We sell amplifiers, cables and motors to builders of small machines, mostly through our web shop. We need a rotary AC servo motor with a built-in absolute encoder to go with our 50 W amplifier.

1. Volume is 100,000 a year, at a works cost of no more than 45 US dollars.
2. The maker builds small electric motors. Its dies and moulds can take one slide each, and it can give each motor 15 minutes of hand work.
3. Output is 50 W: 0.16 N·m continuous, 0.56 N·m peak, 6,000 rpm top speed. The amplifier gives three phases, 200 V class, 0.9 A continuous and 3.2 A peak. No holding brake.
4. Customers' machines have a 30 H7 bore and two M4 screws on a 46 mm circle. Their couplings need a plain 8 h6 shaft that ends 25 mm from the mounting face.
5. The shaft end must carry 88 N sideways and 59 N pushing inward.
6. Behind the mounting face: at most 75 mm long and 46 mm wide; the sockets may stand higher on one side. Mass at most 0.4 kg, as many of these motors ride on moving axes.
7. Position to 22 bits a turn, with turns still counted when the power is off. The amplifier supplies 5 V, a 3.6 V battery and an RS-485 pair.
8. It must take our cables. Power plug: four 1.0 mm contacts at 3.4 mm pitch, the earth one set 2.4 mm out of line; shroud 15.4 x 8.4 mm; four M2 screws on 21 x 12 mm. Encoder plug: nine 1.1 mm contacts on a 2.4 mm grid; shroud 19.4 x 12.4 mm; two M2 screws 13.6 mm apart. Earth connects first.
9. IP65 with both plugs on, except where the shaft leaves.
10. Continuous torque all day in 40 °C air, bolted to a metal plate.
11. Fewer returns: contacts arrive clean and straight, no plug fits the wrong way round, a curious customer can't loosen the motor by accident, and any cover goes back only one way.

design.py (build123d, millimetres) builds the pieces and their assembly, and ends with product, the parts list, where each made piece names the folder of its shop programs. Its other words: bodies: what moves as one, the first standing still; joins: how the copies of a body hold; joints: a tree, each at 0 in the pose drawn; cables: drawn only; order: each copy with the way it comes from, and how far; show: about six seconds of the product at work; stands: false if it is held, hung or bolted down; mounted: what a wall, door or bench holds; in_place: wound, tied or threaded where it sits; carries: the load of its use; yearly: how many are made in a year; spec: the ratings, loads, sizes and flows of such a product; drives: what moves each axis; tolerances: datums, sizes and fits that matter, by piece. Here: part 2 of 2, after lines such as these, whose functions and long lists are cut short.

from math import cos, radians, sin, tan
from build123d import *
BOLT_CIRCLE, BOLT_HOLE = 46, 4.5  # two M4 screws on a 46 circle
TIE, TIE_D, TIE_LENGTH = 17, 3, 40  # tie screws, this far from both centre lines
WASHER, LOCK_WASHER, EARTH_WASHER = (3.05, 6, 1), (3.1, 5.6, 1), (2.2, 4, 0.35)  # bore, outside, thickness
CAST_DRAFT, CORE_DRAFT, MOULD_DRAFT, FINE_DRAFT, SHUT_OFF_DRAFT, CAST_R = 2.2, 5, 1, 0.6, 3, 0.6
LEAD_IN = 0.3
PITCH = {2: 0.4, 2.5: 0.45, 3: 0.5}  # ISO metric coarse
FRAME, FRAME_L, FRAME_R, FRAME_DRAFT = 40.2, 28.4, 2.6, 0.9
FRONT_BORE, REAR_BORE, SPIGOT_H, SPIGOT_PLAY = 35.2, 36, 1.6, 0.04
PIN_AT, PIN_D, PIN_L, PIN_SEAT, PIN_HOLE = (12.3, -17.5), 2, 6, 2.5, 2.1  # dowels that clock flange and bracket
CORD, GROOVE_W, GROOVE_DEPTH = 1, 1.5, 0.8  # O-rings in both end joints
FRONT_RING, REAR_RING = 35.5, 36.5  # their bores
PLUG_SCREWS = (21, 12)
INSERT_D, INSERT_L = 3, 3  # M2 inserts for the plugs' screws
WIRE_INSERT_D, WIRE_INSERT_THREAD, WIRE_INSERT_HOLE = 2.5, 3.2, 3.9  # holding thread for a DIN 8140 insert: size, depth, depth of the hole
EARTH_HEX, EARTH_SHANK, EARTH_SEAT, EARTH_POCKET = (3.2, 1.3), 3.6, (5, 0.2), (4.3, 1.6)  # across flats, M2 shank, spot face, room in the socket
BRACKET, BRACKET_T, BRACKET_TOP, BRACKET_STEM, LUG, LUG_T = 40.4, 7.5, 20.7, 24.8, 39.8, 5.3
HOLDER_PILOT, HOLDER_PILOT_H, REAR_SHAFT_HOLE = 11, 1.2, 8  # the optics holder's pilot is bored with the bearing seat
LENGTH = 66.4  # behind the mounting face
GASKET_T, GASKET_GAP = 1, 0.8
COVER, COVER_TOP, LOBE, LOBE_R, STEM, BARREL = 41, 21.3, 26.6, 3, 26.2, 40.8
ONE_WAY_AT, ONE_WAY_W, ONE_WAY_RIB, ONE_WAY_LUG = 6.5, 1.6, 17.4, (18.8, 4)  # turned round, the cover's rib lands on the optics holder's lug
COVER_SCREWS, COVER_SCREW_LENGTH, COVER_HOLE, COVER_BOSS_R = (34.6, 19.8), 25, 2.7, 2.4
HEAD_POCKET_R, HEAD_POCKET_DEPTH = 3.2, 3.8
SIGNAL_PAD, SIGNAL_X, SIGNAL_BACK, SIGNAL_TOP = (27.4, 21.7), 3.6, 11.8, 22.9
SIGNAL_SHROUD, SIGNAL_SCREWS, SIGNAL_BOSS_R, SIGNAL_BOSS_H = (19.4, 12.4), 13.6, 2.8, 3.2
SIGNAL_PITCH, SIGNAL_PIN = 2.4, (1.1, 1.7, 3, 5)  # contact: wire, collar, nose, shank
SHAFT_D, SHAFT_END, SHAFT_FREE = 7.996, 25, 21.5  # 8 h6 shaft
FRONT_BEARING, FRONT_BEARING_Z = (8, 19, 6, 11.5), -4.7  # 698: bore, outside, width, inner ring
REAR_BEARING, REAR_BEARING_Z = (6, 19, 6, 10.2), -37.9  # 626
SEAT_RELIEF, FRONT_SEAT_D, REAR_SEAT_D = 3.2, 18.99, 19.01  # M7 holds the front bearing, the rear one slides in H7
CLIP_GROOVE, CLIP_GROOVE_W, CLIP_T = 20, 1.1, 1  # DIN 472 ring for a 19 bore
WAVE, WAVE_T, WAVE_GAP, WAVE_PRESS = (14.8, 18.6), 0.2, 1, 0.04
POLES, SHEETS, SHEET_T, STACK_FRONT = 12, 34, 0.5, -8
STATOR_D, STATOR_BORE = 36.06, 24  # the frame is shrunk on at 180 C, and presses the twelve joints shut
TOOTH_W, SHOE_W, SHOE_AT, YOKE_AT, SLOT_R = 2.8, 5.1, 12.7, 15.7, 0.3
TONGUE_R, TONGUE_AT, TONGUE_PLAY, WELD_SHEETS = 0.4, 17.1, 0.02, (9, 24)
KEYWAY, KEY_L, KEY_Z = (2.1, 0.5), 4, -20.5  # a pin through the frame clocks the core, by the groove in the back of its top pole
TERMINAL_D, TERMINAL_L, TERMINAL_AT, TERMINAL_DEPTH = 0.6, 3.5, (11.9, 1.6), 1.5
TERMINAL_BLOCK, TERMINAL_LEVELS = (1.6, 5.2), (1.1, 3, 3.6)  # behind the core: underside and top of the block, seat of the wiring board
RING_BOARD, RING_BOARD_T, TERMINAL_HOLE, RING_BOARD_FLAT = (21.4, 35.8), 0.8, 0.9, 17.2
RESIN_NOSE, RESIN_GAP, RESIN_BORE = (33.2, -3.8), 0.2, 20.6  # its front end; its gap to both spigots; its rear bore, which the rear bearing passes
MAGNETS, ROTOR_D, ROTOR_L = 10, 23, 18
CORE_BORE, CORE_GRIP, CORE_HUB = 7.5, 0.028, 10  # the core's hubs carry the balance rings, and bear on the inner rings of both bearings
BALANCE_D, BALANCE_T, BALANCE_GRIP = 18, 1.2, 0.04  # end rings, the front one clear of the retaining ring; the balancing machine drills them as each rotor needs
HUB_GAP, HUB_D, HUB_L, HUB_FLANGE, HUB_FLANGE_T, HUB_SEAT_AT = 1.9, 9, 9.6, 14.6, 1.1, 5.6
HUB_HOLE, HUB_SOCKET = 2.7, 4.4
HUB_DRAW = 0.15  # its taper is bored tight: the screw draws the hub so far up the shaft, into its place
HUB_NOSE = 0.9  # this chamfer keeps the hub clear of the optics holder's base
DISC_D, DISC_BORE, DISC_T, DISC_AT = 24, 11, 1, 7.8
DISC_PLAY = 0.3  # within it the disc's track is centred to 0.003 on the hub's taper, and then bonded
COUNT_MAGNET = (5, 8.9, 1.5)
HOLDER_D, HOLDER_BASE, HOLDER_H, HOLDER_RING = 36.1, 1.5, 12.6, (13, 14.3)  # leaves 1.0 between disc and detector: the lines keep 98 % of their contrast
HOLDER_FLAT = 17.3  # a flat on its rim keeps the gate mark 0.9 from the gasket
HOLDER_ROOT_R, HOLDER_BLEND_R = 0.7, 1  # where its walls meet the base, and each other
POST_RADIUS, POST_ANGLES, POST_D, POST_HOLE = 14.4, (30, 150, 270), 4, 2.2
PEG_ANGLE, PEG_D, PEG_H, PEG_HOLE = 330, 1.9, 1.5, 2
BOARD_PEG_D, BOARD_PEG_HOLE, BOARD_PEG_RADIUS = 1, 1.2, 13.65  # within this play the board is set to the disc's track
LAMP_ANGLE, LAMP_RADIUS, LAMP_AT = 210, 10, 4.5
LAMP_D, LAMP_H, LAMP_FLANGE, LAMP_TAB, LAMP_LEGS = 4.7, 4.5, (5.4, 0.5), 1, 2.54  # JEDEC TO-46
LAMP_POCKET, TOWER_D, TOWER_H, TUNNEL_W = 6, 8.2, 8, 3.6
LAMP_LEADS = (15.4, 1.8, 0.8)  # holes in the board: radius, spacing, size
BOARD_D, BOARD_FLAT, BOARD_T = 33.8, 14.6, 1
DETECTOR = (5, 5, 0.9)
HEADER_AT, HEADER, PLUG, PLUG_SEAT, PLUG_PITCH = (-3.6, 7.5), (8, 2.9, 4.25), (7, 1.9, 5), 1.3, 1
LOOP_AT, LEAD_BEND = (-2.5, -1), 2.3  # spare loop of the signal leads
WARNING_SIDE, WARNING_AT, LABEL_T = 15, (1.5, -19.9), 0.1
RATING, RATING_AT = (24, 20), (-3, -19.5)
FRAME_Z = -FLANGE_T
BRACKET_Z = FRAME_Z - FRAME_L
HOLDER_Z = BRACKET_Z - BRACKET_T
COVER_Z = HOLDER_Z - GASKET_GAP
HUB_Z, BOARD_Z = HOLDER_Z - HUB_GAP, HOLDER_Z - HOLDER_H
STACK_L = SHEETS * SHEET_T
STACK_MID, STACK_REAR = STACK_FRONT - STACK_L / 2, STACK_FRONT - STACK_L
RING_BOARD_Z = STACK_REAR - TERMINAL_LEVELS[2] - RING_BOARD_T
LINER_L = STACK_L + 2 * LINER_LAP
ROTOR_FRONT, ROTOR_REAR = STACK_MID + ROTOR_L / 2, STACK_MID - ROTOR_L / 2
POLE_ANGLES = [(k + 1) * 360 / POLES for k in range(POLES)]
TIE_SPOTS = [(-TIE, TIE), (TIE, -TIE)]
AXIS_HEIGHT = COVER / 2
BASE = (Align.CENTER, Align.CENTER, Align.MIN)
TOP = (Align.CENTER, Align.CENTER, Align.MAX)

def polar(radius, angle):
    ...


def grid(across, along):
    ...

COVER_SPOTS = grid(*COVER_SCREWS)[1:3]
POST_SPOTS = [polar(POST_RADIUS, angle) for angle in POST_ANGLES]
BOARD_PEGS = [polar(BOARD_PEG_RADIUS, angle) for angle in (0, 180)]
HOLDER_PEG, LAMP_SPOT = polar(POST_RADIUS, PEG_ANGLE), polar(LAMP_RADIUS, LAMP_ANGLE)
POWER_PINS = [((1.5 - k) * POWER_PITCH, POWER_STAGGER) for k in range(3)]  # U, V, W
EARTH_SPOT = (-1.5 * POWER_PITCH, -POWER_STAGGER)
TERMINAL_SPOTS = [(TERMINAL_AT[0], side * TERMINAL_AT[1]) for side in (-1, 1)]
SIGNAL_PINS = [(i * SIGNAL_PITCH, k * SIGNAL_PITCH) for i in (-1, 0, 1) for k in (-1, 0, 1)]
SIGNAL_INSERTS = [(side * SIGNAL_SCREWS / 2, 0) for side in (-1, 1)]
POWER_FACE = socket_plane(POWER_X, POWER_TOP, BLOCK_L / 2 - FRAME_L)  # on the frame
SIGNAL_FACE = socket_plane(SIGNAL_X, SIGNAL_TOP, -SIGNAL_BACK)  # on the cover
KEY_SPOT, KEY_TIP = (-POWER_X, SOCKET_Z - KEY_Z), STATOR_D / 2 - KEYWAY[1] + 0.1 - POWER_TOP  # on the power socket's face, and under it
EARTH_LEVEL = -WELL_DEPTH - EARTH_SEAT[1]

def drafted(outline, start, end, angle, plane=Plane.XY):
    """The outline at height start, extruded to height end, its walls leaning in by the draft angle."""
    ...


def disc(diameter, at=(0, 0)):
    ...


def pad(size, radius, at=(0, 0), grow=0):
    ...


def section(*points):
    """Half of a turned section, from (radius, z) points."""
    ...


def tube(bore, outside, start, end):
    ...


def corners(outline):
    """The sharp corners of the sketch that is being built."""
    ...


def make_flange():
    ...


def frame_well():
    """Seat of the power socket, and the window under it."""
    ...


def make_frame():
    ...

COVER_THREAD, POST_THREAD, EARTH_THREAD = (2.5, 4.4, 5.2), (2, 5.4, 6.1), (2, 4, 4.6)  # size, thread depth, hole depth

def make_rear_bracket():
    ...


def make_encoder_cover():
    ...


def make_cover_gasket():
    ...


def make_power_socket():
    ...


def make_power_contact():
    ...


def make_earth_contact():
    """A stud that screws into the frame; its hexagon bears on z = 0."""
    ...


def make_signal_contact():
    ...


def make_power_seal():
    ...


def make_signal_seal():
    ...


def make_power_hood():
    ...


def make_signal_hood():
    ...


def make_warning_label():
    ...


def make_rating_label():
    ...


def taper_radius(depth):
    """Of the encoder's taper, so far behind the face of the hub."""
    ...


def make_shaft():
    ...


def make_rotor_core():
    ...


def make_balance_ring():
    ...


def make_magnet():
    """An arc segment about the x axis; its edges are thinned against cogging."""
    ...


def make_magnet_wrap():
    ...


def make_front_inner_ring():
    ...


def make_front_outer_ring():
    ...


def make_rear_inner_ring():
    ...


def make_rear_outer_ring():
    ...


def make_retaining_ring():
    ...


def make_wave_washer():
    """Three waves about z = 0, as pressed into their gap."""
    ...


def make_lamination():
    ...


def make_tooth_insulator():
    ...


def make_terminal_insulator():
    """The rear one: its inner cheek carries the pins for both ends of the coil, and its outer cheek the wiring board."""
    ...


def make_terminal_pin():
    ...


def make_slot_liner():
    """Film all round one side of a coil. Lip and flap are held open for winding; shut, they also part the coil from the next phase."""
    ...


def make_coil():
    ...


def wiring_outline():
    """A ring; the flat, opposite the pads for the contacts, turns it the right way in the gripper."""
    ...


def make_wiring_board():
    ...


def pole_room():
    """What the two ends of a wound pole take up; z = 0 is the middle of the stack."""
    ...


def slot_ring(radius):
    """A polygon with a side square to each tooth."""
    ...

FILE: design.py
def make_encapsulation():
    """Resin over both ends of the winding, the board and the contacts, up to the socket."""
    (nose, tip), bore, rear_bore = RESIN_NOSE, STATOR_BORE / 2, RESIN_BORE / 2
    front, rear, step = FRAME_Z - SPIGOT_H - RESIN_GAP, BRACKET_Z + SPIGOT_H + RESIN_GAP, STACK_REAR - TERMINAL_LEVELS[0]
    pole, contact = pole_room(), make_power_contact()
    with BuildPart() as window:
        add(Pos(0, 0, FRAME_Z) * frame_well()[1])
        revolve(section((0, STACK_FRONT), (STATOR_D / 2, STACK_FRONT), (STATOR_D / 2, STACK_REAR), (REAR_BORE / 2, STACK_REAR), (REAR_BORE / 2, BRACKET_Z), (0, BRACKET_Z)),
                Axis.Z, mode=Mode.SUBTRACT)
    with BuildPart() as resin:
        revolve(section((bore, STACK_FRONT), (FRONT_BORE / 2, STACK_FRONT), (FRONT_BORE / 2, front), (nose / 2, front), (nose / 2, tip), (bore, tip)), Axis.Z)
        revolve(section((bore, STACK_REAR), (bore, step), (rear_bore, step), (rear_bore, rear), (REAR_BORE / 2, rear), (REAR_BORE / 2, STACK_REAR)), Axis.Z)
        with BuildSketch(Plane.XY.offset(STACK_REAR)):  # the slot openings
            add(slot_ring(SHOE_AT))
            Circle(bore, mode=Mode.SUBTRACT)
            with PolarLocations(bore, POLES):
                Rectangle(2, SHOE_W, mode=Mode.SUBTRACT)
        extrude(amount=STACK_L)
        add(window.part)
        extrude(Pos(0, 0, STACK_MID) * (slot_ring(YOKE_AT) - slot_ring(SHOE_AT)), LINER_L / 2, both=True, mode=Mode.SUBTRACT)
        with Locations((0, 0, STACK_MID)), PolarLocations(0, POLES):
            add(pole, mode=Mode.SUBTRACT)
        extrude(Pos(0, 0, RING_BOARD_Z) * wiring_outline(), RING_BOARD_T, mode=Mode.SUBTRACT)
        with Locations((0, 0, FRAME_Z)), Locations(POWER_FACE), Locations(*POWER_PINS):
            add(contact, mode=Mode.SUBTRACT)
    return resin.part


# ======================================================================== Encoder

def hub_profiles():
    """Outside and inside, as (radius, z) from the mouth of the taper."""
    body, rim, spigot, c = HUB_D / 2, HUB_FLANGE / 2, (DISC_BORE - DISC_PLAY) / 2, LEAD_IN
    nest, floor = COUNT_MAGNET[1] / 2 + 0.05, COUNT_MAGNET[2] - HUB_L
    narrow, wide = taper_radius(HUB_SOCKET + HUB_DRAW), taper_radius(c + HUB_DRAW)
    outside = [(body - HUB_NOSE, 0), (body, -HUB_NOSE), (body, HUB_FLANGE_T - DISC_AT), (rim, HUB_FLANGE_T - DISC_AT), (rim, -DISC_AT),
               (spigot, -DISC_AT), (spigot, c - HUB_L), (spigot - c, -HUB_L)]
    inside = [(nest, -HUB_L), (nest, floor), (COUNT_MAGNET[0] / 2, floor), (COUNT_MAGNET[0] / 2, -HUB_SEAT_AT), (HUB_HOLE / 2, -HUB_SEAT_AT),
              (HUB_HOLE / 2, -HUB_SOCKET), (narrow, -HUB_SOCKET), (wide, -c), (wide + c, 0)]
    return outside, inside


def make_encoder_hub():
    outside, inside = hub_profiles()
    with BuildPart() as hub:
        revolve(section(*outside, *inside), Axis.Z)
    return hub.part


def make_code_disc():
    with BuildPart() as glass:
        revolve(tube(DISC_BORE, DISC_D, 0, -DISC_T), Axis.Z)
    return glass.part


def make_count_magnet():
    with BuildPart() as magnet:
        revolve(tube(*COUNT_MAGNET[:2], 0, COUNT_MAGNET[2]), Axis.Z)
    return magnet.part


def lamp_room():
    """The pocket that the lamp's flange seats in, and the way of its tab and legs, out under the ring."""
    reach, seat = HOLDER_D / 2 + 3 - LAMP_RADIUS, -LAMP_AT - LAMP_FLANGE[1]
    tunnel = drafted(pad((reach, TUNNEL_W), 1.2, (LAMP_RADIUS + reach / 2, 0)), 0, seat, 3).rotate(Axis.Z, LAMP_ANGLE)
    return [drafted(disc(LAMP_POCKET, LAMP_SPOT), seat, 0, -MOULD_DRAFT), tunnel]


def holder_shaft_hole():
    return drafted(disc(REAR_SHAFT_HOLE), -HOLDER_BASE, HOLDER_PILOT_H, -MOULD_DRAFT)


def holder_holes():
    return [drafted(disc(POST_HOLE, spot), -HOLDER_H, 0, -FINE_DRAFT) for spot in POST_SPOTS]


def make_optics_holder():
    pilot, (lug_top, lug_height) = (HOLDER_PILOT - 0.06) / 2, ONE_WAY_LUG
    with BuildSketch() as base:  # its rim pilots the cover and the gasket, and two notches clock them; the flat takes the gate
        Circle(HOLDER_D / 2)
        with Locations(*COVER_SPOTS):
            Circle(COVER_BOSS_R + 0.3, mode=Mode.SUBTRACT)
        with Locations((HOLDER_FLAT, 0)):
            Rectangle(2, HOLDER_D, align=(Align.MIN, Align.CENTER), mode=Mode.SUBTRACT)
        fillet(corners(base), 1.5)
    with BuildSketch() as wall:  # the ring, with a post for each screw
        Circle(HOLDER_RING[1])
        Circle(HOLDER_RING[0], mode=Mode.SUBTRACT)
        with Locations(*POST_SPOTS):
            Circle(POST_D / 2)
        fillet(corners(wall), HOLDER_BLEND_R)
    with BuildPart() as holder:
        add(drafted(base.sketch, 0, -HOLDER_BASE, 2))
        add(drafted(wall.sketch, -HOLDER_H, 0, -FINE_DRAFT))
        add(drafted(disc(TOWER_D, LAMP_SPOT), -TOWER_H, 0, -MOULD_DRAFT))
        rim, floor = holder.faces().filter_by(Plane.XY).filter_by_position(Axis.Z, -HOLDER_BASE - 0.01, -HOLDER_BASE + 0.01).sort_by(SortBy.AREA)
        fillet([*rim.inner_wires().edges(), *floor.edges()], HOLDER_ROOT_R)
        for spot in BOARD_PEGS:
            add(drafted(disc(BOARD_PEG_D, spot), -HOLDER_H, -HOLDER_H - BOARD_T, 3))
        add(drafted(disc(PEG_D, HOLDER_PEG), 0, PEG_H, 3))
        revolve(section((0, 0), (pilot, 0), (pilot, HOLDER_PILOT_H - LEAD_IN), (pilot - LEAD_IN, HOLDER_PILOT_H), (0, HOLDER_PILOT_H)), Axis.Z)
        add(drafted(pad((ONE_WAY_W, 5), 0.5, (ONE_WAY_AT, lug_top - 2.5)), 0, -lug_height, MOULD_DRAFT))
        add(drafted(disc(LAMP_D + 0.1, LAMP_SPOT), -LAMP_AT, -TOWER_H, -MOULD_DRAFT), mode=Mode.SUBTRACT)
        add([*lamp_room(), holder_shaft_hole(), *holder_holes()], mode=Mode.SUBTRACT)
    return holder.part


def make_lamp():
    """A TO-46 can with a collimating lens; its tab points along x."""
    with BuildPart() as lamp:
        Cylinder(LAMP_D / 2, LAMP_H, align=TOP)
        fillet(lamp.edges().sort_by(Axis.Z)[0], 1.4)
        with BuildSketch():
            Circle(LAMP_FLANGE[0] / 2)
            Rectangle(LAMP_FLANGE[0] / 2 + LAMP_TAB, LAMP_TAB, align=(Align.MIN, Align.CENTER))
        extrude(amount=-LAMP_FLANGE[1])
    return lamp.part


def lamp_holes():
    return [tuple(Vector(LAMP_LEADS[0], side * LAMP_LEADS[1] / 2).rotate(Axis.Z, LAMP_ANGLE))[:2] for side in (-1, 1)]


def board_outline():
    with BuildSketch() as outline:
        Circle(BOARD_D / 2)
        with Locations((0, BOARD_FLAT)):
            Rectangle(BOARD_D, 5, align=(Align.CENTER, Align.MIN), mode=Mode.SUBTRACT)
    return outline.sketch


def make_encoder_board():
    """Its top, with the header, faces the cover: it is fitted turned about y."""
    with BuildPart() as board:
        extrude(board_outline(), BOARD_T)
        for spots, size in ((POST_SPOTS, POST_HOLE), (BOARD_PEGS, BOARD_PEG_HOLE), (lamp_holes(), LAMP_LEADS[2])):
            with Locations(*[(-x, y) for x, y in spots]):
                Hole(size / 2)
    return board.part


def make_detector():
    """Interleaved photodiodes under a glass lid: they need no scanning mask."""
    with BuildPart() as detector:
        Box(*DETECTOR[:2], 0.5, align=BASE)
        Box(3.6, 3.6, DETECTOR[2], align=BASE)
    return detector.part


def make_header():
    with BuildPart() as header:
        Box(*HEADER, align=BASE)
        with Locations((0, 0, PLUG_SEAT)):
            Box(PLUG[0] - 0.02, *PLUG[1:], align=BASE, mode=Mode.SUBTRACT)  # friction lock
            with GridLocations(PLUG[0] - 2, 0, 2, 1), Locations((0, PLUG[1] / 2)):
                Box(0.6, 0.6, PLUG[2], align=BASE, mode=Mode.SUBTRACT)
    return header.part


def make_plug():
    """Six ways, keyed by two ribs."""
    with BuildPart() as plug:
        Box(*PLUG, align=BASE)
        with GridLocations(PLUG[0] - 2, 0, 2, 1), Locations((0, PLUG[1] / 2)):
            Box(0.5, 0.5, PLUG[2], align=BASE)
        with Locations((0, 0, PLUG[2])):
            Box(HEADER[0], 2.6, 1, align=TOP)
    return plug.part


# ======================================================================== Standard parts

def pan_screw(size, length):
    """ISO 7045, with a cross recess."""
    head, height = {2: (4, 1.6), 2.5: (5, 2.1), 3: (5.6, 2.4)}[size]
    r, c = size / 2, 0.12 * size
    with BuildPart() as screw:
        revolve(section((0, -length), (r - c, -length), (r, c - length), (r, 0), (head / 2, 0), (head / 2, height), (0, height)), Axis.Z)
        fillet(screw.edges().group_by(Axis.Z)[-1], 0.55 * height)
        with Locations((0, 0, height)), PolarLocations(0, 2, angular_range=180):
            Box(0.55 * head, 0.2 * size, 0.5 * height, align=TOP, mode=Mode.SUBTRACT)
    return screw.part


def cap_screw(size, length):
    """ISO 4762."""
    head, key = {2.5: (4.5, 2), 3: (5.5, 2.5)}[size]
    r, c = size / 2, 0.1 * size
    with BuildPart() as screw:
        revolve(section((0, -length), (r - c, -length), (r, c - length), (r, 0), (head / 2, 0), (head / 2, size - c), (head / 2 - c, size), (0, size)), Axis.Z)
        with BuildSketch(Plane.XY.offset(size)):
            RegularPolygon(key / 2, 6, major_radius=False)
        extrude(amount=-0.55 * size, mode=Mode.SUBTRACT)
    return screw.part


def make_tie_screw():
    return cap_screw(TIE_D, TIE_LENGTH)


def make_washer():
    with BuildPart() as washer:
        revolve(tube(*WASHER[:2], 0, WASHER[2]), Axis.Z)
    return washer.part


def make_lock_washer():
    """Split, and pressed flat."""
    with BuildPart() as washer:
        revolve(tube(*LOCK_WASHER[:2], 0, LOCK_WASHER[2]), Axis.Z, 352)
    return washer.part


def make_earth_washer():
    """A serrated disc spring, pressed flat."""
    with BuildPart() as washer:
        revolve(tube(*EARTH_WASHER[:2], 0, EARTH_WASHER[2]), Axis.Z)
    return washer.part


def make_cover_screw():
    return pan_screw(2.5, COVER_SCREW_LENGTH)


def make_board_screw():
    return pan_screw(2, 18)


def make_hub_screw():
    return cap_screw(2.5, 6)


def parallel_pin(length):
    """ISO 2338."""
    with BuildPart() as pin:
        Cylinder(PIN_D / 2, length, align=BASE)
        chamfer(pin.edges().filter_by(GeomType.CIRCLE), 0.2)
    return pin.part


def make_dowel():
    return parallel_pin(PIN_L)


def make_key_pin():
    return parallel_pin(KEY_L)


def make_insert():
    with BuildPart() as insert:
        revolve(tube(2, INSERT_D, 0, -INSERT_L), Axis.Z)
    return insert.part


def make_wire_insert():
    with BuildPart() as insert:
        revolve(tube(2, WIRE_INSERT_D, -0.2, -INSERT_L), Axis.Z)
    return insert.part


def o_ring(bore):
    with BuildPart() as ring:
        Torus((bore + CORD) / 2, CORD / 2)
    return ring.part


def make_front_o_ring():
    return o_ring(FRONT_RING)


def make_rear_o_ring():
    return o_ring(REAR_RING)


# ======================================================================== Places

MOTOR = Location(Plane(origin=(0, 0, AXIS_HEIGHT), x_dir=(0, 1, 0), z_dir=(1, 0, 0)))
REARWARD = Rot(0, 180, 0)


def at(z, spot=(0, 0), angle=0):
    return MOTOR * Location((*spot, z), angle)


def on_side(turn, height, z):
    """A place on the frame's near (-1) or far (1) side, which leans by its draft."""
    x = FRAME / 2 - (z - BRACKET_Z) * tan(radians(FRAME_DRAFT))
    return at(z, (turn * x, height)) * Rot(0, turn * (90 - FRAME_DRAFT), 0)


POWER = at(FRAME_Z) * POWER_FACE.location
SIGNAL = at(COVER_Z) * SIGNAL_FACE.location
BOARD = at(BOARD_Z) * REARWARD
PLUG_PLACE = BOARD * Pos(*HEADER_AT, BOARD_T + PLUG_SEAT)
TIE_SEATS = [at(BRACKET_Z - LUG_T, spot) * REARWARD for spot in TIE_SPOTS]
SHEET_LEVELS = [STACK_REAR + k * SHEET_T for k in range(SHEETS)]
FLANKS = [Rot(turn, 0, 0) for turn in (0, 180)]
TOOTH_ENDS = [flank * Pos(0, 0, STACK_L / 2) for flank in FLANKS]
TERMINAL_PLACES = [TOOTH_ENDS[1] * Pos(*spot, TERMINAL_LEVELS[1] - TERMINAL_DEPTH) for spot in TERMINAL_SPOTS]

if __name__ == "__main__":
    lamination, liner, coil, magnet = make_lamination(), make_slot_liner(), make_coil(), make_magnet()
    tooth_insulator, terminal_insulator, terminal_pin = make_tooth_insulator(), make_terminal_insulator(), make_terminal_pin()
    tie_screw, cover_screw, board_screw, insert = make_tie_screw(), make_cover_screw(), make_board_screw(), make_insert()
    power_contact, signal_contact, balance_ring = make_power_contact(), make_signal_contact(), make_balance_ring()
    washer, lock_washer, dowel, wire_insert = make_washer(), make_lock_washer(), make_dowel(), make_wire_insert()
    assembly = Compound(children=[
        at(0) * make_flange(),  # Flange-1
        at(FRAME_Z) * make_frame(),  # Frame-1
        at(BRACKET_Z) * make_rear_bracket(),  # Rear bracket-1
        at(COVER_Z + GASKET_GAP / 2) * make_cover_gasket(),  # Cover gasket-1
        at(COVER_Z) * make_encoder_cover(),  # Encoder cover-1
        at(FRAME_Z + GROOVE_DEPTH / 2) * make_front_o_ring(),  # Front O-ring-1
        at(BRACKET_Z - GROOVE_DEPTH / 2) * make_rear_o_ring(),  # Rear O-ring-1
        *[at(z, PIN_AT) * dowel for z in (FRAME_Z + PIN_SEAT - PIN_L, BRACKET_Z - PIN_SEAT)],  # Dowel
        *[seat * washer for seat in TIE_SEATS],  # Washer
        *[seat * Pos(0, 0, WASHER[2]) * lock_washer for seat in TIE_SEATS],  # Lock washer
        *[seat * Pos(0, 0, WASHER[2] + LOCK_WASHER[2]) * tie_screw for seat in TIE_SEATS],  # Tie screw
        *[at(HEAD_POCKET_DEPTH - LENGTH, spot) * REARWARD * cover_screw for spot in COVER_SPOTS],  # Cover screw
        on_side(-1, *WARNING_AT) * make_warning_label(),  # Warning label-1
        on_side(1, *RATING_AT) * make_rating_label(),  # Rating label-1
        POWER * make_power_socket(),  # Power socket-1
        *[POWER * Pos(*spot) * power_contact for spot in POWER_PINS],  # Power contact
        POWER * Pos(*EARTH_SPOT, EARTH_LEVEL) * make_earth_washer(),  # Earth washer-1
        POWER * Pos(*EARTH_SPOT, EARTH_LEVEL + EARTH_WASHER[2]) * make_earth_contact(),  # Earth contact-1
        POWER * Pos(*KEY_SPOT, KEY_TIP) * make_key_pin(),  # Key pin-1
        *[POWER * Pos(*spot) * wire_insert for spot in grid(*PLUG_SCREWS)],  # Wire insert
        POWER * make_power_seal(),  # Power seal-1
        POWER * make_power_hood(),  # Power hood-1
        *[SIGNAL * Pos(*spot) * signal_contact for spot in SIGNAL_PINS],  # Signal contact
        *[SIGNAL * Pos(*spot, SIGNAL_BOSS_H) * insert for spot in SIGNAL_INSERTS],  # Insert
        SIGNAL * make_signal_seal(),  # Signal seal-1
        SIGNAL * make_signal_hood(),  # Signal hood-1
        *[at(z, angle=angle) * lamination for angle in POLE_ANGLES for z in SHEET_LEVELS],  # Lamination
        *[at(STACK_MID, angle=angle) * TOOTH_ENDS[0] * tooth_insulator for angle in POLE_ANGLES],  # Tooth insulator
        *[at(STACK_MID, angle=angle) * TOOTH_ENDS[1] * terminal_insulator for angle in POLE_ANGLES],  # Terminal insulator
        *[at(STACK_MID, angle=angle) * place * terminal_pin for angle in POLE_ANGLES for place in TERMINAL_PLACES],  # Terminal pin
        *[at(STACK_MID, angle=angle) * flank * liner for angle in POLE_ANGLES for flank in FLANKS],  # Slot liner
        *[at(STACK_MID, angle=angle) * coil for angle in POLE_ANGLES],  # Coil
        at(RING_BOARD_Z) * make_wiring_board(),  # Wiring board-1
        at(0) * make_encapsulation(),  # Encapsulation-1
        at(0) * make_shaft(),  # Shaft-1
        at(0) * make_rotor_core(),  # Rotor core-1
        *[place * balance_ring for place in (at(ROTOR_FRONT + BALANCE_T) * REARWARD, at(ROTOR_REAR - BALANCE_T))],  # Balance ring
        *[at(ROTOR_REAR) * place * magnet for place in PolarLocations(0, MAGNETS)],  # Magnet
        at(ROTOR_REAR) * make_magnet_wrap(),  # Magnet wrap-1
        at(FRONT_BEARING_Z) * make_front_inner_ring(),  # Front inner ring-1
        at(FRONT_BEARING_Z) * make_front_outer_ring(),  # Front outer ring-1
        at(FRONT_BEARING_Z - CLIP_T) * make_retaining_ring(),  # Retaining ring-1
        at(REAR_BEARING_Z) * make_rear_inner_ring(),  # Rear inner ring-1
        at(REAR_BEARING_Z) * make_rear_outer_ring(),  # Rear outer ring-1
        at(REAR_BEARING_Z - WAVE_GAP / 2) * make_wave_washer(),  # Wave washer-1
        at(HUB_Z) * make_encoder_hub(),  # Encoder hub-1
        at(HUB_Z - DISC_AT) * make_code_disc(),  # Code disc-1
        at(HUB_Z - HUB_L) * make_count_magnet(),  # Count magnet-1
        at(HUB_Z - HUB_SEAT_AT) * REARWARD * make_hub_screw(),  # Hub screw-1
        at(HOLDER_Z) * make_optics_holder(),  # Optics holder-1
        at(HOLDER_Z - LAMP_AT, LAMP_SPOT, LAMP_ANGLE) * make_lamp(),  # Lamp-1
        BOARD * make_encoder_board(),  # Encoder board-1
        at(BOARD_Z, LAMP_SPOT, LAMP_ANGLE) * make_detector(),  # Detector-1
        BOARD * Pos(*HEADER_AT, BOARD_T) * make_header(),  # Header-1
        PLUG_PLACE * make_plug(),  # Plug-1
        *[at(BOARD_Z - BOARD_T, spot) * REARWARD * board_screw for spot in POST_SPOTS],  # Board screw
    ])


# ======================================================================== Product

FRONT, REAR, UP, DOWN, NEAR, FAR = [1, 0, 0], [-1, 0, 0], [0, 0, 1], [0, 0, -1], [0, -1, 0], [0, 1, 0]
RATED_TORQUE, PEAK_TORQUE, TOP_RPM = 0.16, 0.56, 6000


def point(x, y, z):
    return [round(v, 2) for v in (z, x, y + AXIS_HEIGHT)]


def way(x, y, z):
    return [round(v, 3) for v in Vector(z, x, y).normalized()]


def lead(d, finish, *stations):
    """A lead on the stator's body, through (point, direction) pairs in motor coordinates."""
    return {"d": d, "finish": finish, "through": [["stator", point(*place), way(*heading)] for place, heading in stations]}


def copies(piece, count):
    return [f"{piece}-{k + 1}" for k in range(count)]


def put(what, side=None, travel=30):
    names = [what] if isinstance(what, str) else what
    return {"put": names, "from": side, "travel": travel} if side else {"put": names}


def signal_lead(k, finish):
    """It makes one loop behind the board: slack enough to hold the cover aside and reach the plug."""
    x, row = [pin for pin in SIGNAL_PINS if pin[1] >= 0][::-1][k]
    start = Vector(SIGNAL_X + x, SIGNAL_TOP - SIGNAL_PIN[3], COVER_Z - SIGNAL_BACK - row)
    end = Vector((k - 2.5) * PLUG_PITCH - HEADER_AT[0], HEADER_AT[1], BOARD_Z - BOARD_T - PLUG_SEAT - PLUG[2])
    (cx, cy), bend = LOOP_AT, LEAD_BEND
    radius, level = end.X - cx, end.Z - bend
    return lead(0.6, finish, (start, (0, -1, -0.8)), ((cx + 1.5 - k / 2, 10 + 0.7 * k, end.Z + 0.5), (-1, -0.5, -0.2)),
                *[(Vector(cx, cy, level) + polar(radius, angle), (*polar(1, angle + 90), 0)) for angle in (180, 270, 360)],
                ((end.X, end.Y - bend, level), (0, 1, 0)), (end, (0, 0, 1)))


def lamp_lead(side, finish):
    turned = lambda *v: Vector(*v).rotate(Axis.Z, LAMP_ANGLE)
    x, y = polar(side * LAMP_LEGS / 2, 45)
    z, bend = HOLDER_Z - LAMP_AT, (LAMP_LEADS[0] - LAMP_RADIUS - x) / 2
    return lead(0.5, finish, (turned(LAMP_RADIUS + x, y, z), (0, 0, 1)), (turned(LAMP_LEADS[0] - bend, y, z + bend), turned(1, 0, 0)),
                (turned(LAMP_LEADS[0], y, z), (0, 0, -1)), (turned(LAMP_LEADS[0], y, BOARD_Z), (0, 0, -1)))


def sheets(k):
    return copies("Lamination", POLES * SHEETS)[k * SHEETS:(k + 1) * SHEETS]


def pair(piece, k):
    return f"{piece}-{2 * k + 1}", f"{piece}-{2 * k + 2}"


def pole_joins(k):
    """Dimples lock the sheets together, and the coil is wound over insulators and liners. Two laser spots on the back of the core, clear of the insulation, tie it to the next pole."""
    stack, neighbour, pins = sheets(k), sheets((k + 1) % POLES), pair("Terminal pin", k)
    front, rear, coil = [f"{piece}-{k + 1}" for piece in ("Tooth insulator", "Terminal insulator", "Coil")]
    return [*[[a, b, "press"] for a, b in zip(stack, stack[1:])], [front, stack[-1], "press"], [rear, stack[0], "press"],
            *[[coil, piece, "tie"] for piece in (front, rear, *pair("Slot liner", k))],
            *[join for pin in pins for join in ([pin, rear, "press"], [coil, pin, "solder"], [pin, "Wiring board-1", "solder"])],
            *[[stack[level], neighbour[level], "weld"] for level in WELD_SHEETS],
            [coil, "Encapsulation-1", "glue"]]


def pole_group(k):
    stack, (left, right) = sheets(k), pair("Slot liner", k)
    return {"group": f"pole {k + 1}", "steps": [
        put(stack[0]), *[put(sheet, FRONT, 4) for sheet in stack[1:]],
        put(f"Tooth insulator-{k + 1}", FRONT, 8), put(f"Terminal insulator-{k + 1}", REAR, 8), put(list(pair("Terminal pin", k)), REAR, 6),
        put(left, way(*polar(1, POLE_ANGLES[k] + 90), 0), 8), put(right, way(*polar(1, POLE_ANGLES[k] - 90), 0), 8),
        {"put": [f"Coil-{k + 1}"], "in_place": "wound"}]}


def on_frame(x, y, z):
    """A point of the power socket, in the frame's own coordinates."""
    return [round(v, 2) for v in POWER_FACE.from_local_coords((x, y, z))]


def made(folder, material, finish, **more):
    return {"folder": folder, "material": material, "finish": finish, **more}


def bought(name, material, finish, grams, **more):
    return {"bought": name, "material": material, "finish": finish, "grams": grams, **more}


product = {
    "name": "AC servo motor, 50 W, 40 mm flange, with absolute encoder",
    "yearly": 100000,
    "pieces": {
        "Flange": made("flange", "aluminium A380", "aluminium"),
        "Frame": made("frame", "aluminium A380", "black paint", threads=[
            {"male": False, "d": 2, "pitch": PITCH[2], "from": on_frame(*EARTH_SPOT, EARTH_LEVEL), "to": on_frame(*EARTH_SPOT, EARTH_LEVEL - EARTH_THREAD[1])}]),
        "Rear bracket": made("rear_bracket", "aluminium A380", "black paint"),
        "Encoder cover": made("encoder_cover", "PPS-GF40", "black plastic"),
        "Cover gasket": made("cover_gasket", "rubber NBR", "black rubber"),
        "Power socket": made("power_socket", "PBT-GF30 V0", "black plastic"),
        "Power contact": made("power_contact", "brass C260", "gold"),

        "Earth contact": made("earth_contact", "brass C260", "gold",
                              threads=[{"male": True, "d": 2, "pitch": PITCH[2], "from": [0, 0, -PITCH[2]], "to": [0, 0, -EARTH_SHANK]}]),
        "Signal contact": made("signal_contact", "brass C260", "gold"),
        "Power seal": made("power_seal", "rubber NBR", "black rubber"),  # both socket seals are squeezed by the user's plugs, not by the hoods
        "Signal seal": made("signal_seal", "rubber NBR", "black rubber"),
        "Power hood": made("power_hood", "TPE", "black plastic"),
        "Signal hood": made("signal_hood", "TPE", "black plastic"),
        "Warning label": made("warning_label", "PET", "#dccb6e plastic"),
        "Rating label": made("rating_label", "PET", "light grey plastic"),
        "Lamination": made("lamination", "electrical steel M400-50A", "steel"),
        "Tooth insulator": made("tooth_insulator", "PBT-GF30 V0", "white plastic"),
        "Terminal insulator": made("terminal_insulator", "PBT-GF30 V0", "white plastic"),
        "Slot liner": made("slot_liner", "PET", "white plastic"),
        "Wiring board": made("wiring_board", "FR4", "green plastic"),
        "Shaft": made("shaft", "steel C45", "steel"),
        "Rotor core": made("rotor_core", "free-cutting steel 11SMnPb30", "steel"),
        "Balance ring": made("balance_ring", "brass C360", "brass"),
        "Encoder hub": made("encoder_hub", "aluminium 6061-T6", "aluminium"),
        "Optics holder": made("optics_holder", "PPS-GF40", "dark grey plastic"),
        "Encoder board": made("encoder_board", "FR4", "green plastic"),
        "Coil": bought("enamelled copper wire 0.224 mm, grade 2, class 155, 68 turns", "copper", "copper", 1.28),
        "Terminal pin": bought("tinned brass terminal pin 0.6 x 3.5, knurled at one end", "brass", "tin", 0.01),
        "Encapsulation": bought("mineral-filled epoxy potting resin, class 155", "resin", "clear", 6.6),
        "Magnet": bought("neodymium magnet N42SH, arc segment 23 x 19 x 18, 32 degrees, nickel plated", "neodymium", "nickel", 1.58),
        "Magnet wrap": bought("glass tape 0.08 mm with epoxy, two layers", "glass fibre", "clear", 0.35),
        # Both bearings are ordered with C3 internal clearance, part of which their press fits take up.
        # They are shielded and greased; each outer ring includes the balls, cage and shields
        "Front inner ring": {"bought": "BEARING 698", "clearance": "C3", "grams": 2.1},
        "Front outer ring": {"bought": "BEARING 698", "clearance": "C3", "grams": 5.1},
        "Rear inner ring": {"bought": "BEARING 626", "clearance": "C3", "grams": 2.2},
        "Rear outer ring": {"bought": "BEARING 626", "clearance": "C3", "grams": 6.2},
        "Retaining ring": bought("retaining ring DIN 472 19 x 1", "spring steel", "blackened steel", 0.8, flexible=True),
        "Wave washer": bought("wave spring washer 14.8 x 18.6 x 0.2 for a 626 bearing, 1.7 free, 20 N at 1.0", "spring steel", "blackened steel", 0.16, flexible=True),
        "Front O-ring": {"bought": "ORING 35.5x1", "material": "rubber NBR"},
        "Rear O-ring": {"bought": "ORING 36.5x1", "material": "rubber NBR"},
        "Code disc": bought("chrome-on-glass code disc 24 x 11 x 1, Nonius tracks of 512, 511 and 496 lines", "glass", "clear", 0.9),
        "Count magnet": bought("bonded ring magnet 8.9 x 5 x 1.5, two poles", "neodymium", "dark grey paint", 0.4),
        "Lamp": bought("infrared LED 850 nm 20 mA, TO-46 with collimating lens", "steel", "nickel", 0.3),
        "Detector": bought("phased photodiode array, three differential Nonius tracks, with lamp control, 3.3 V 10 mA, optoQFN32 5 x 5", "glass", "black plastic", 0.1),
        "Header": bought("JST SH header BM06B-SRSS-TB, 6 ways, 1 A", "PA6", "white plastic", 0.1),
        "Plug": bought("JST SH plug SHR-06V-S-B, 6 ways, 1 A", "PBT-GF30", "white plastic", 0.1),
        "Dowel": {"bought": f"ISO2338 {PIN_D}x{PIN_L}"},
        "Key pin": {"bought": f"ISO2338 {PIN_D}x{KEY_L}"},
        "Insert": {"bought": "INSERT M2x3"},
        "Wire insert": bought("wire thread insert DIN 8140 A M2 x 3", "phosphor bronze", "brass", 0.02,
                              threads=[{"male": True, "d": WIRE_INSERT_D, "pitch": PITCH[2], "from": [0, 0, -0.2], "to": [0, 0, -INSERT_L]}]),
        "Tie screw": {"bought": f"ISO4762 M3x{TIE_LENGTH}"},
        "Washer": bought("support washer DIN 988 3 x 6 x 1", "steel", "zinc steel", 0.16),
        "Lock washer": bought("spring lock washer DIN 7980, size 3", "spring steel", "blackened steel", 0.13),
        "Earth washer": bought("serrated safety washer 2.2 x 4 x 0.35 for M2", "spring steel", "zinc steel", 0.02),
        # The screws below are bought with a patch of locking adhesive.
        "Cover screw": {"bought": f"ISO7045 M2.5x{COVER_SCREW_LENGTH}"},
        "Board screw": {"bought": "ISO7045 M2x18"},
        "Hub screw": {"bought": "ISO4762 M2.5x6"},
    },
    # These press fits are drawn in the middle of their bands.
    "tolerances": {
        "Shaft": {"features": [{"at": [(CORE_BORE + CORE_GRIP) / 2, 0, STACK_MID], "size": "js6", "ra": 0.4}]},  # seat of the rotor core, ISO 286 s6
        "Rotor core": {"datums": [[(CORE_BORE + CORE_HUB) / 4, 0, REAR_BEARING_Z + REAR_BEARING[2]], [CORE_BORE / 2, 0, STACK_MID]],
                       "features": [{"at": [(CORE_HUB + BALANCE_GRIP) / 2, 0, z], "size": "js7", "ra": 1.6}
                                    for z in (ROTOR_FRONT + BALANCE_T, ROTOR_REAR - BALANCE_T)]},  # seats of the balance rings, which stay tight on a hot rotor
        "Flange": {"features": [{"at": [FRONT_SEAT_D / 2, 0, FRONT_BEARING_Z + FRONT_BEARING[2] / 2], "size": "JS7", "ra": 0.8}]},  # bearing seat, ISO 286 M7
    },
    "bodies": {
        "stator": ["Flange-1"],
        "rotor": ["Shaft-1", "Rotor core-1", *copies("Balance ring", 2), *copies("Magnet", MAGNETS), "Magnet wrap-1", "Front inner ring-1", "Rear inner ring-1",
                  "Encoder hub-1", "Code disc-1", "Count magnet-1", "Hub screw-1"],
    },
    "joins": [
        *[join for k in range(POLES) for join in pole_joins(k)],
        [sheets(0)[SHEETS // 2], "Frame-1", "press"],
        ["Dowel-1", "Flange-1", "press"], ["Dowel-2", "Rear bracket-1", "press"], ["Key pin-1", "Frame-1", "press"],
        ["Power socket-1", "Frame-1", "glue"], ["Encapsulation-1", "Frame-1", "glue"],
        *[[contact, *held] for contact in copies("Power contact", 3) for held in (("Power socket-1", "glue"), ("Wiring board-1", "solder"), ("Encapsulation-1", "glue"))],
        *[[contact, "Encoder cover-1", "press"] for contact in copies("Signal contact", 9)],
        *[[insert, "Encoder cover-1", "press"] for insert in copies("Insert", 2)],  # knurled, and melted in
        ["Power hood-1", "Power socket-1", "press"], ["Signal hood-1", "Encoder cover-1", "press"],  # stretched on by hand, and pulled off for the plugs
        ["Power seal-1", "Power socket-1", "press"], ["Signal seal-1", "Encoder cover-1", "press"],  # stretched on
        ["Warning label-1", "Frame-1", "glue"], ["Rating label-1", "Frame-1", "glue"],
        ["Front outer ring-1", "Flange-1", "press"], ["Retaining ring-1", "Flange-1", "snap"],
        ["Front inner ring-1", "Shaft-1", "press"], ["Rear inner ring-1", "Shaft-1", "press"], ["Rotor core-1", "Shaft-1", "press"],
        *[[ring, "Rotor core-1", "press"] for ring in copies("Balance ring", 2)],
        *[[magnet, "Rotor core-1", "glue"] for magnet in copies("Magnet", MAGNETS)],
        *[["Magnet wrap-1", magnet, "glue"] for magnet in copies("Magnet", MAGNETS)],
        ["Code disc-1", "Encoder hub-1", "glue"], ["Count magnet-1", "Encoder hub-1", "glue"],
        ["Lamp-1", "Optics holder-1", "glue"],
        ["Detector-1", "Encoder board-1", "solder"], ["Header-1", "Encoder board-1", "solder"], ["Plug-1", "Header-1", "press"],
    ],
    "joints": [{"name": "shaft", "type": "hinge", "on": "stator", "moves": "rotor", "at": point(0, 0, 0), "axis": FRONT}],
    "drives": [{"joint": "shaft", "by": ["Coil-1", "Magnet-1"], "rated": RATED_TORQUE, "peak": PEAK_TORQUE, "speed": TOP_RPM * 6, "brake": False}],
    # Supply rails, all from the amplifier, which has the overload protection, the dynamic brake and the safe-torque-off input:
    #   U, V, W    200 V class, 0.9 A rated, 3.2 A peak: Power contact-1 to -3, soldered to Wiring board; its Terminal pins, four coils a phase in star; all potted
    #   earth      Earth contact, 0.8 mm2 of brass, screwed into the frame; bare end faces and the tie screws bond flange and rear bracket
    #   5 V        0.1 A, with its ground: Signal contacts, AWG 30 leads, Plug, Encoder board; the board feeds Detector, which regulates Lamp by two leads
    #   battery    3.6 V, 0.02 mA: the same plug; it feeds only the sleeping controller and the turn counter
    #   position   one RS-485 pair and the shield: the same plug
    # The lamp's two leads are its own legs in sleeves, soldered to the board.
    "cables": [
        *[signal_lead(k, f"{colour} plastic") for k, colour in enumerate(("red", "black", "blue", "white", "orange", "green"))],
        lamp_lead(-1, "red plastic"), lamp_lead(1, "black plastic"),
    ],
    "order": [
        *[pole_group(k) for k in range(POLES)],
        {"group": "winding", "steps": [put("@pole 1"), *[put(f"@pole {k + 1}", FRONT) for k in range(1, POLES)]]},  # closed on a mandrel, and welded
        {"group": "power socket", "steps": [put("Power socket-1"), put(copies("Power contact", 3), DOWN, 12)]},
        {"group": "wound frame", "steps": [
            put("Frame-1"), put(copies("Wire insert", 4), UP, 8), put("Key pin-1", UP, 10), put("@winding", REAR, 35), put("Wiring board-1", REAR, 10),
            put("Earth washer-1", UP, 8), put("Earth contact-1", UP, 12),
            put("@power socket", UP, 16),  # its tails come down behind the board; they and the pins are soldered from the open rear
            {"put": ["Encapsulation-1"], "in_place": "poured"}]},
        {"group": "shaft", "steps": [put("Shaft-1"), put(["Front inner ring-1", "Front outer ring-1"], REAR, 52)]},  # the ram bears on the inner ring
        {"group": "rotor", "steps": [
            put("Rotor core-1"), put("Balance ring-1", FRONT, 8), put("Balance ring-2", REAR, 12),
            *[put(name, way(*polar(1, 360 * k / MAGNETS), 0), 8) for k, name in enumerate(copies("Magnet", MAGNETS))],
            {"put": ["Magnet wrap-1"], "in_place": "wound"}]},  # magnetised, and balanced on a mandrel
        {"group": "rear bracket", "steps": [put("Rear bracket-1"), put("Dowel-2", FRONT, 8), put("Wave washer-1", FRONT, 12), put("Rear O-ring-1", FRONT, 8)]},
        {"group": "optics", "steps": [put("Optics holder-1"), put("Lamp-1", FRONT, 15)]},  # lens first
        {"group": "disc", "steps": [put("Encoder hub-1"), put("Code disc-1", REAR, 8), put("Count magnet-1", REAR, 8)]},  # the disc is centred as the hub turns on a taper
        {"group": "board", "steps": [put("Encoder board-1"), put("Detector-1", FRONT, 6), put("Header-1", REAR, 8)]},
        {"group": "cover", "steps": [put("Encoder cover-1"), put(copies("Insert", 2), UP, 10), put(copies("Signal contact", 9), UP, 14)]},  # the plug's leads are soldered on here
        put("Flange-1"),
        put("Dowel-1", REAR, 8),
        put("@shaft", REAR, 36),  # the ram bears on the outer ring
        put("Retaining ring-1", REAR, 45),
        put("@rotor", REAR, 46),  # for this and the next, the shaft's tip stands on an anvil: no force passes through the balls
        put(["Rear inner ring-1", "Rear outer ring-1"], REAR, 20),
        put("Front O-ring-1", REAR, 45),
        put("@wound frame", REAR, 50),
        put("@rear bracket", REAR, 22),
        put(copies("Washer", 2), REAR, 8),
        put(copies("Lock washer", 2), REAR, 8),
        put(copies("Tie screw", 2), REAR, 50),
        put("@optics", REAR, 14),
        put("@disc", REAR, 16),
        put("Hub screw-1", REAR, 16),  # tightened to 0.5 N m
        put("@board", REAR, 10),
        put(copies("Board screw", 3), REAR, 24),
        put("Cover gasket-1", REAR, 26),
        put("Plug-1", REAR, 8),
        put("@cover", REAR, 28),
        put(copies("Cover screw", 2), REAR, 34),
        put(["Power seal-1", "Signal seal-1"], UP, 10),
        put(["Power hood-1", "Signal hood-1"], UP, 10),
        put("Warning label-1", NEAR, 6),
        put("Rating label-1", FAR, 6),
    ],
    "show": [
        {"move": {"shaft": 90}, "seconds": 0.7}, {"move": {"shaft": 180}, "seconds": 0.7}, {"move": {"shaft": 360}, "seconds": 0.8},
        {"move": {"shaft": 1440}, "seconds": 2, "steady": True}, {"move": {"shaft": 0}, "seconds": 2},
    ],
    "stands": False,
    "mounted": ["Flange-1"],
    "carries": [{"on": ["Shaft-1"], "newtons": 88}],
    "spec": {
        "size": [LENGTH + SHAFT_END, COVER, None], "grams": 340, "volts": 200, "watts": 50,
        "ip": 65,  # with both plugs screwed on, and not where the shaft leaves
        "mates": [["Flange-1", f"PCD {BOLT_CIRCLE}"]],
        "loads": [{"on": "Shaft-1", "newtons": 88, "way": [0, 0, -1], "at": point(0, 0, SHAFT_END)},
                  {"on": "Shaft-1", "newtons": 59, "way": REAR, "at": point(0, 0, SHAFT_END)},
                  {"joint": "shaft", "newton_metres": PEAK_TORQUE}],
    },
}
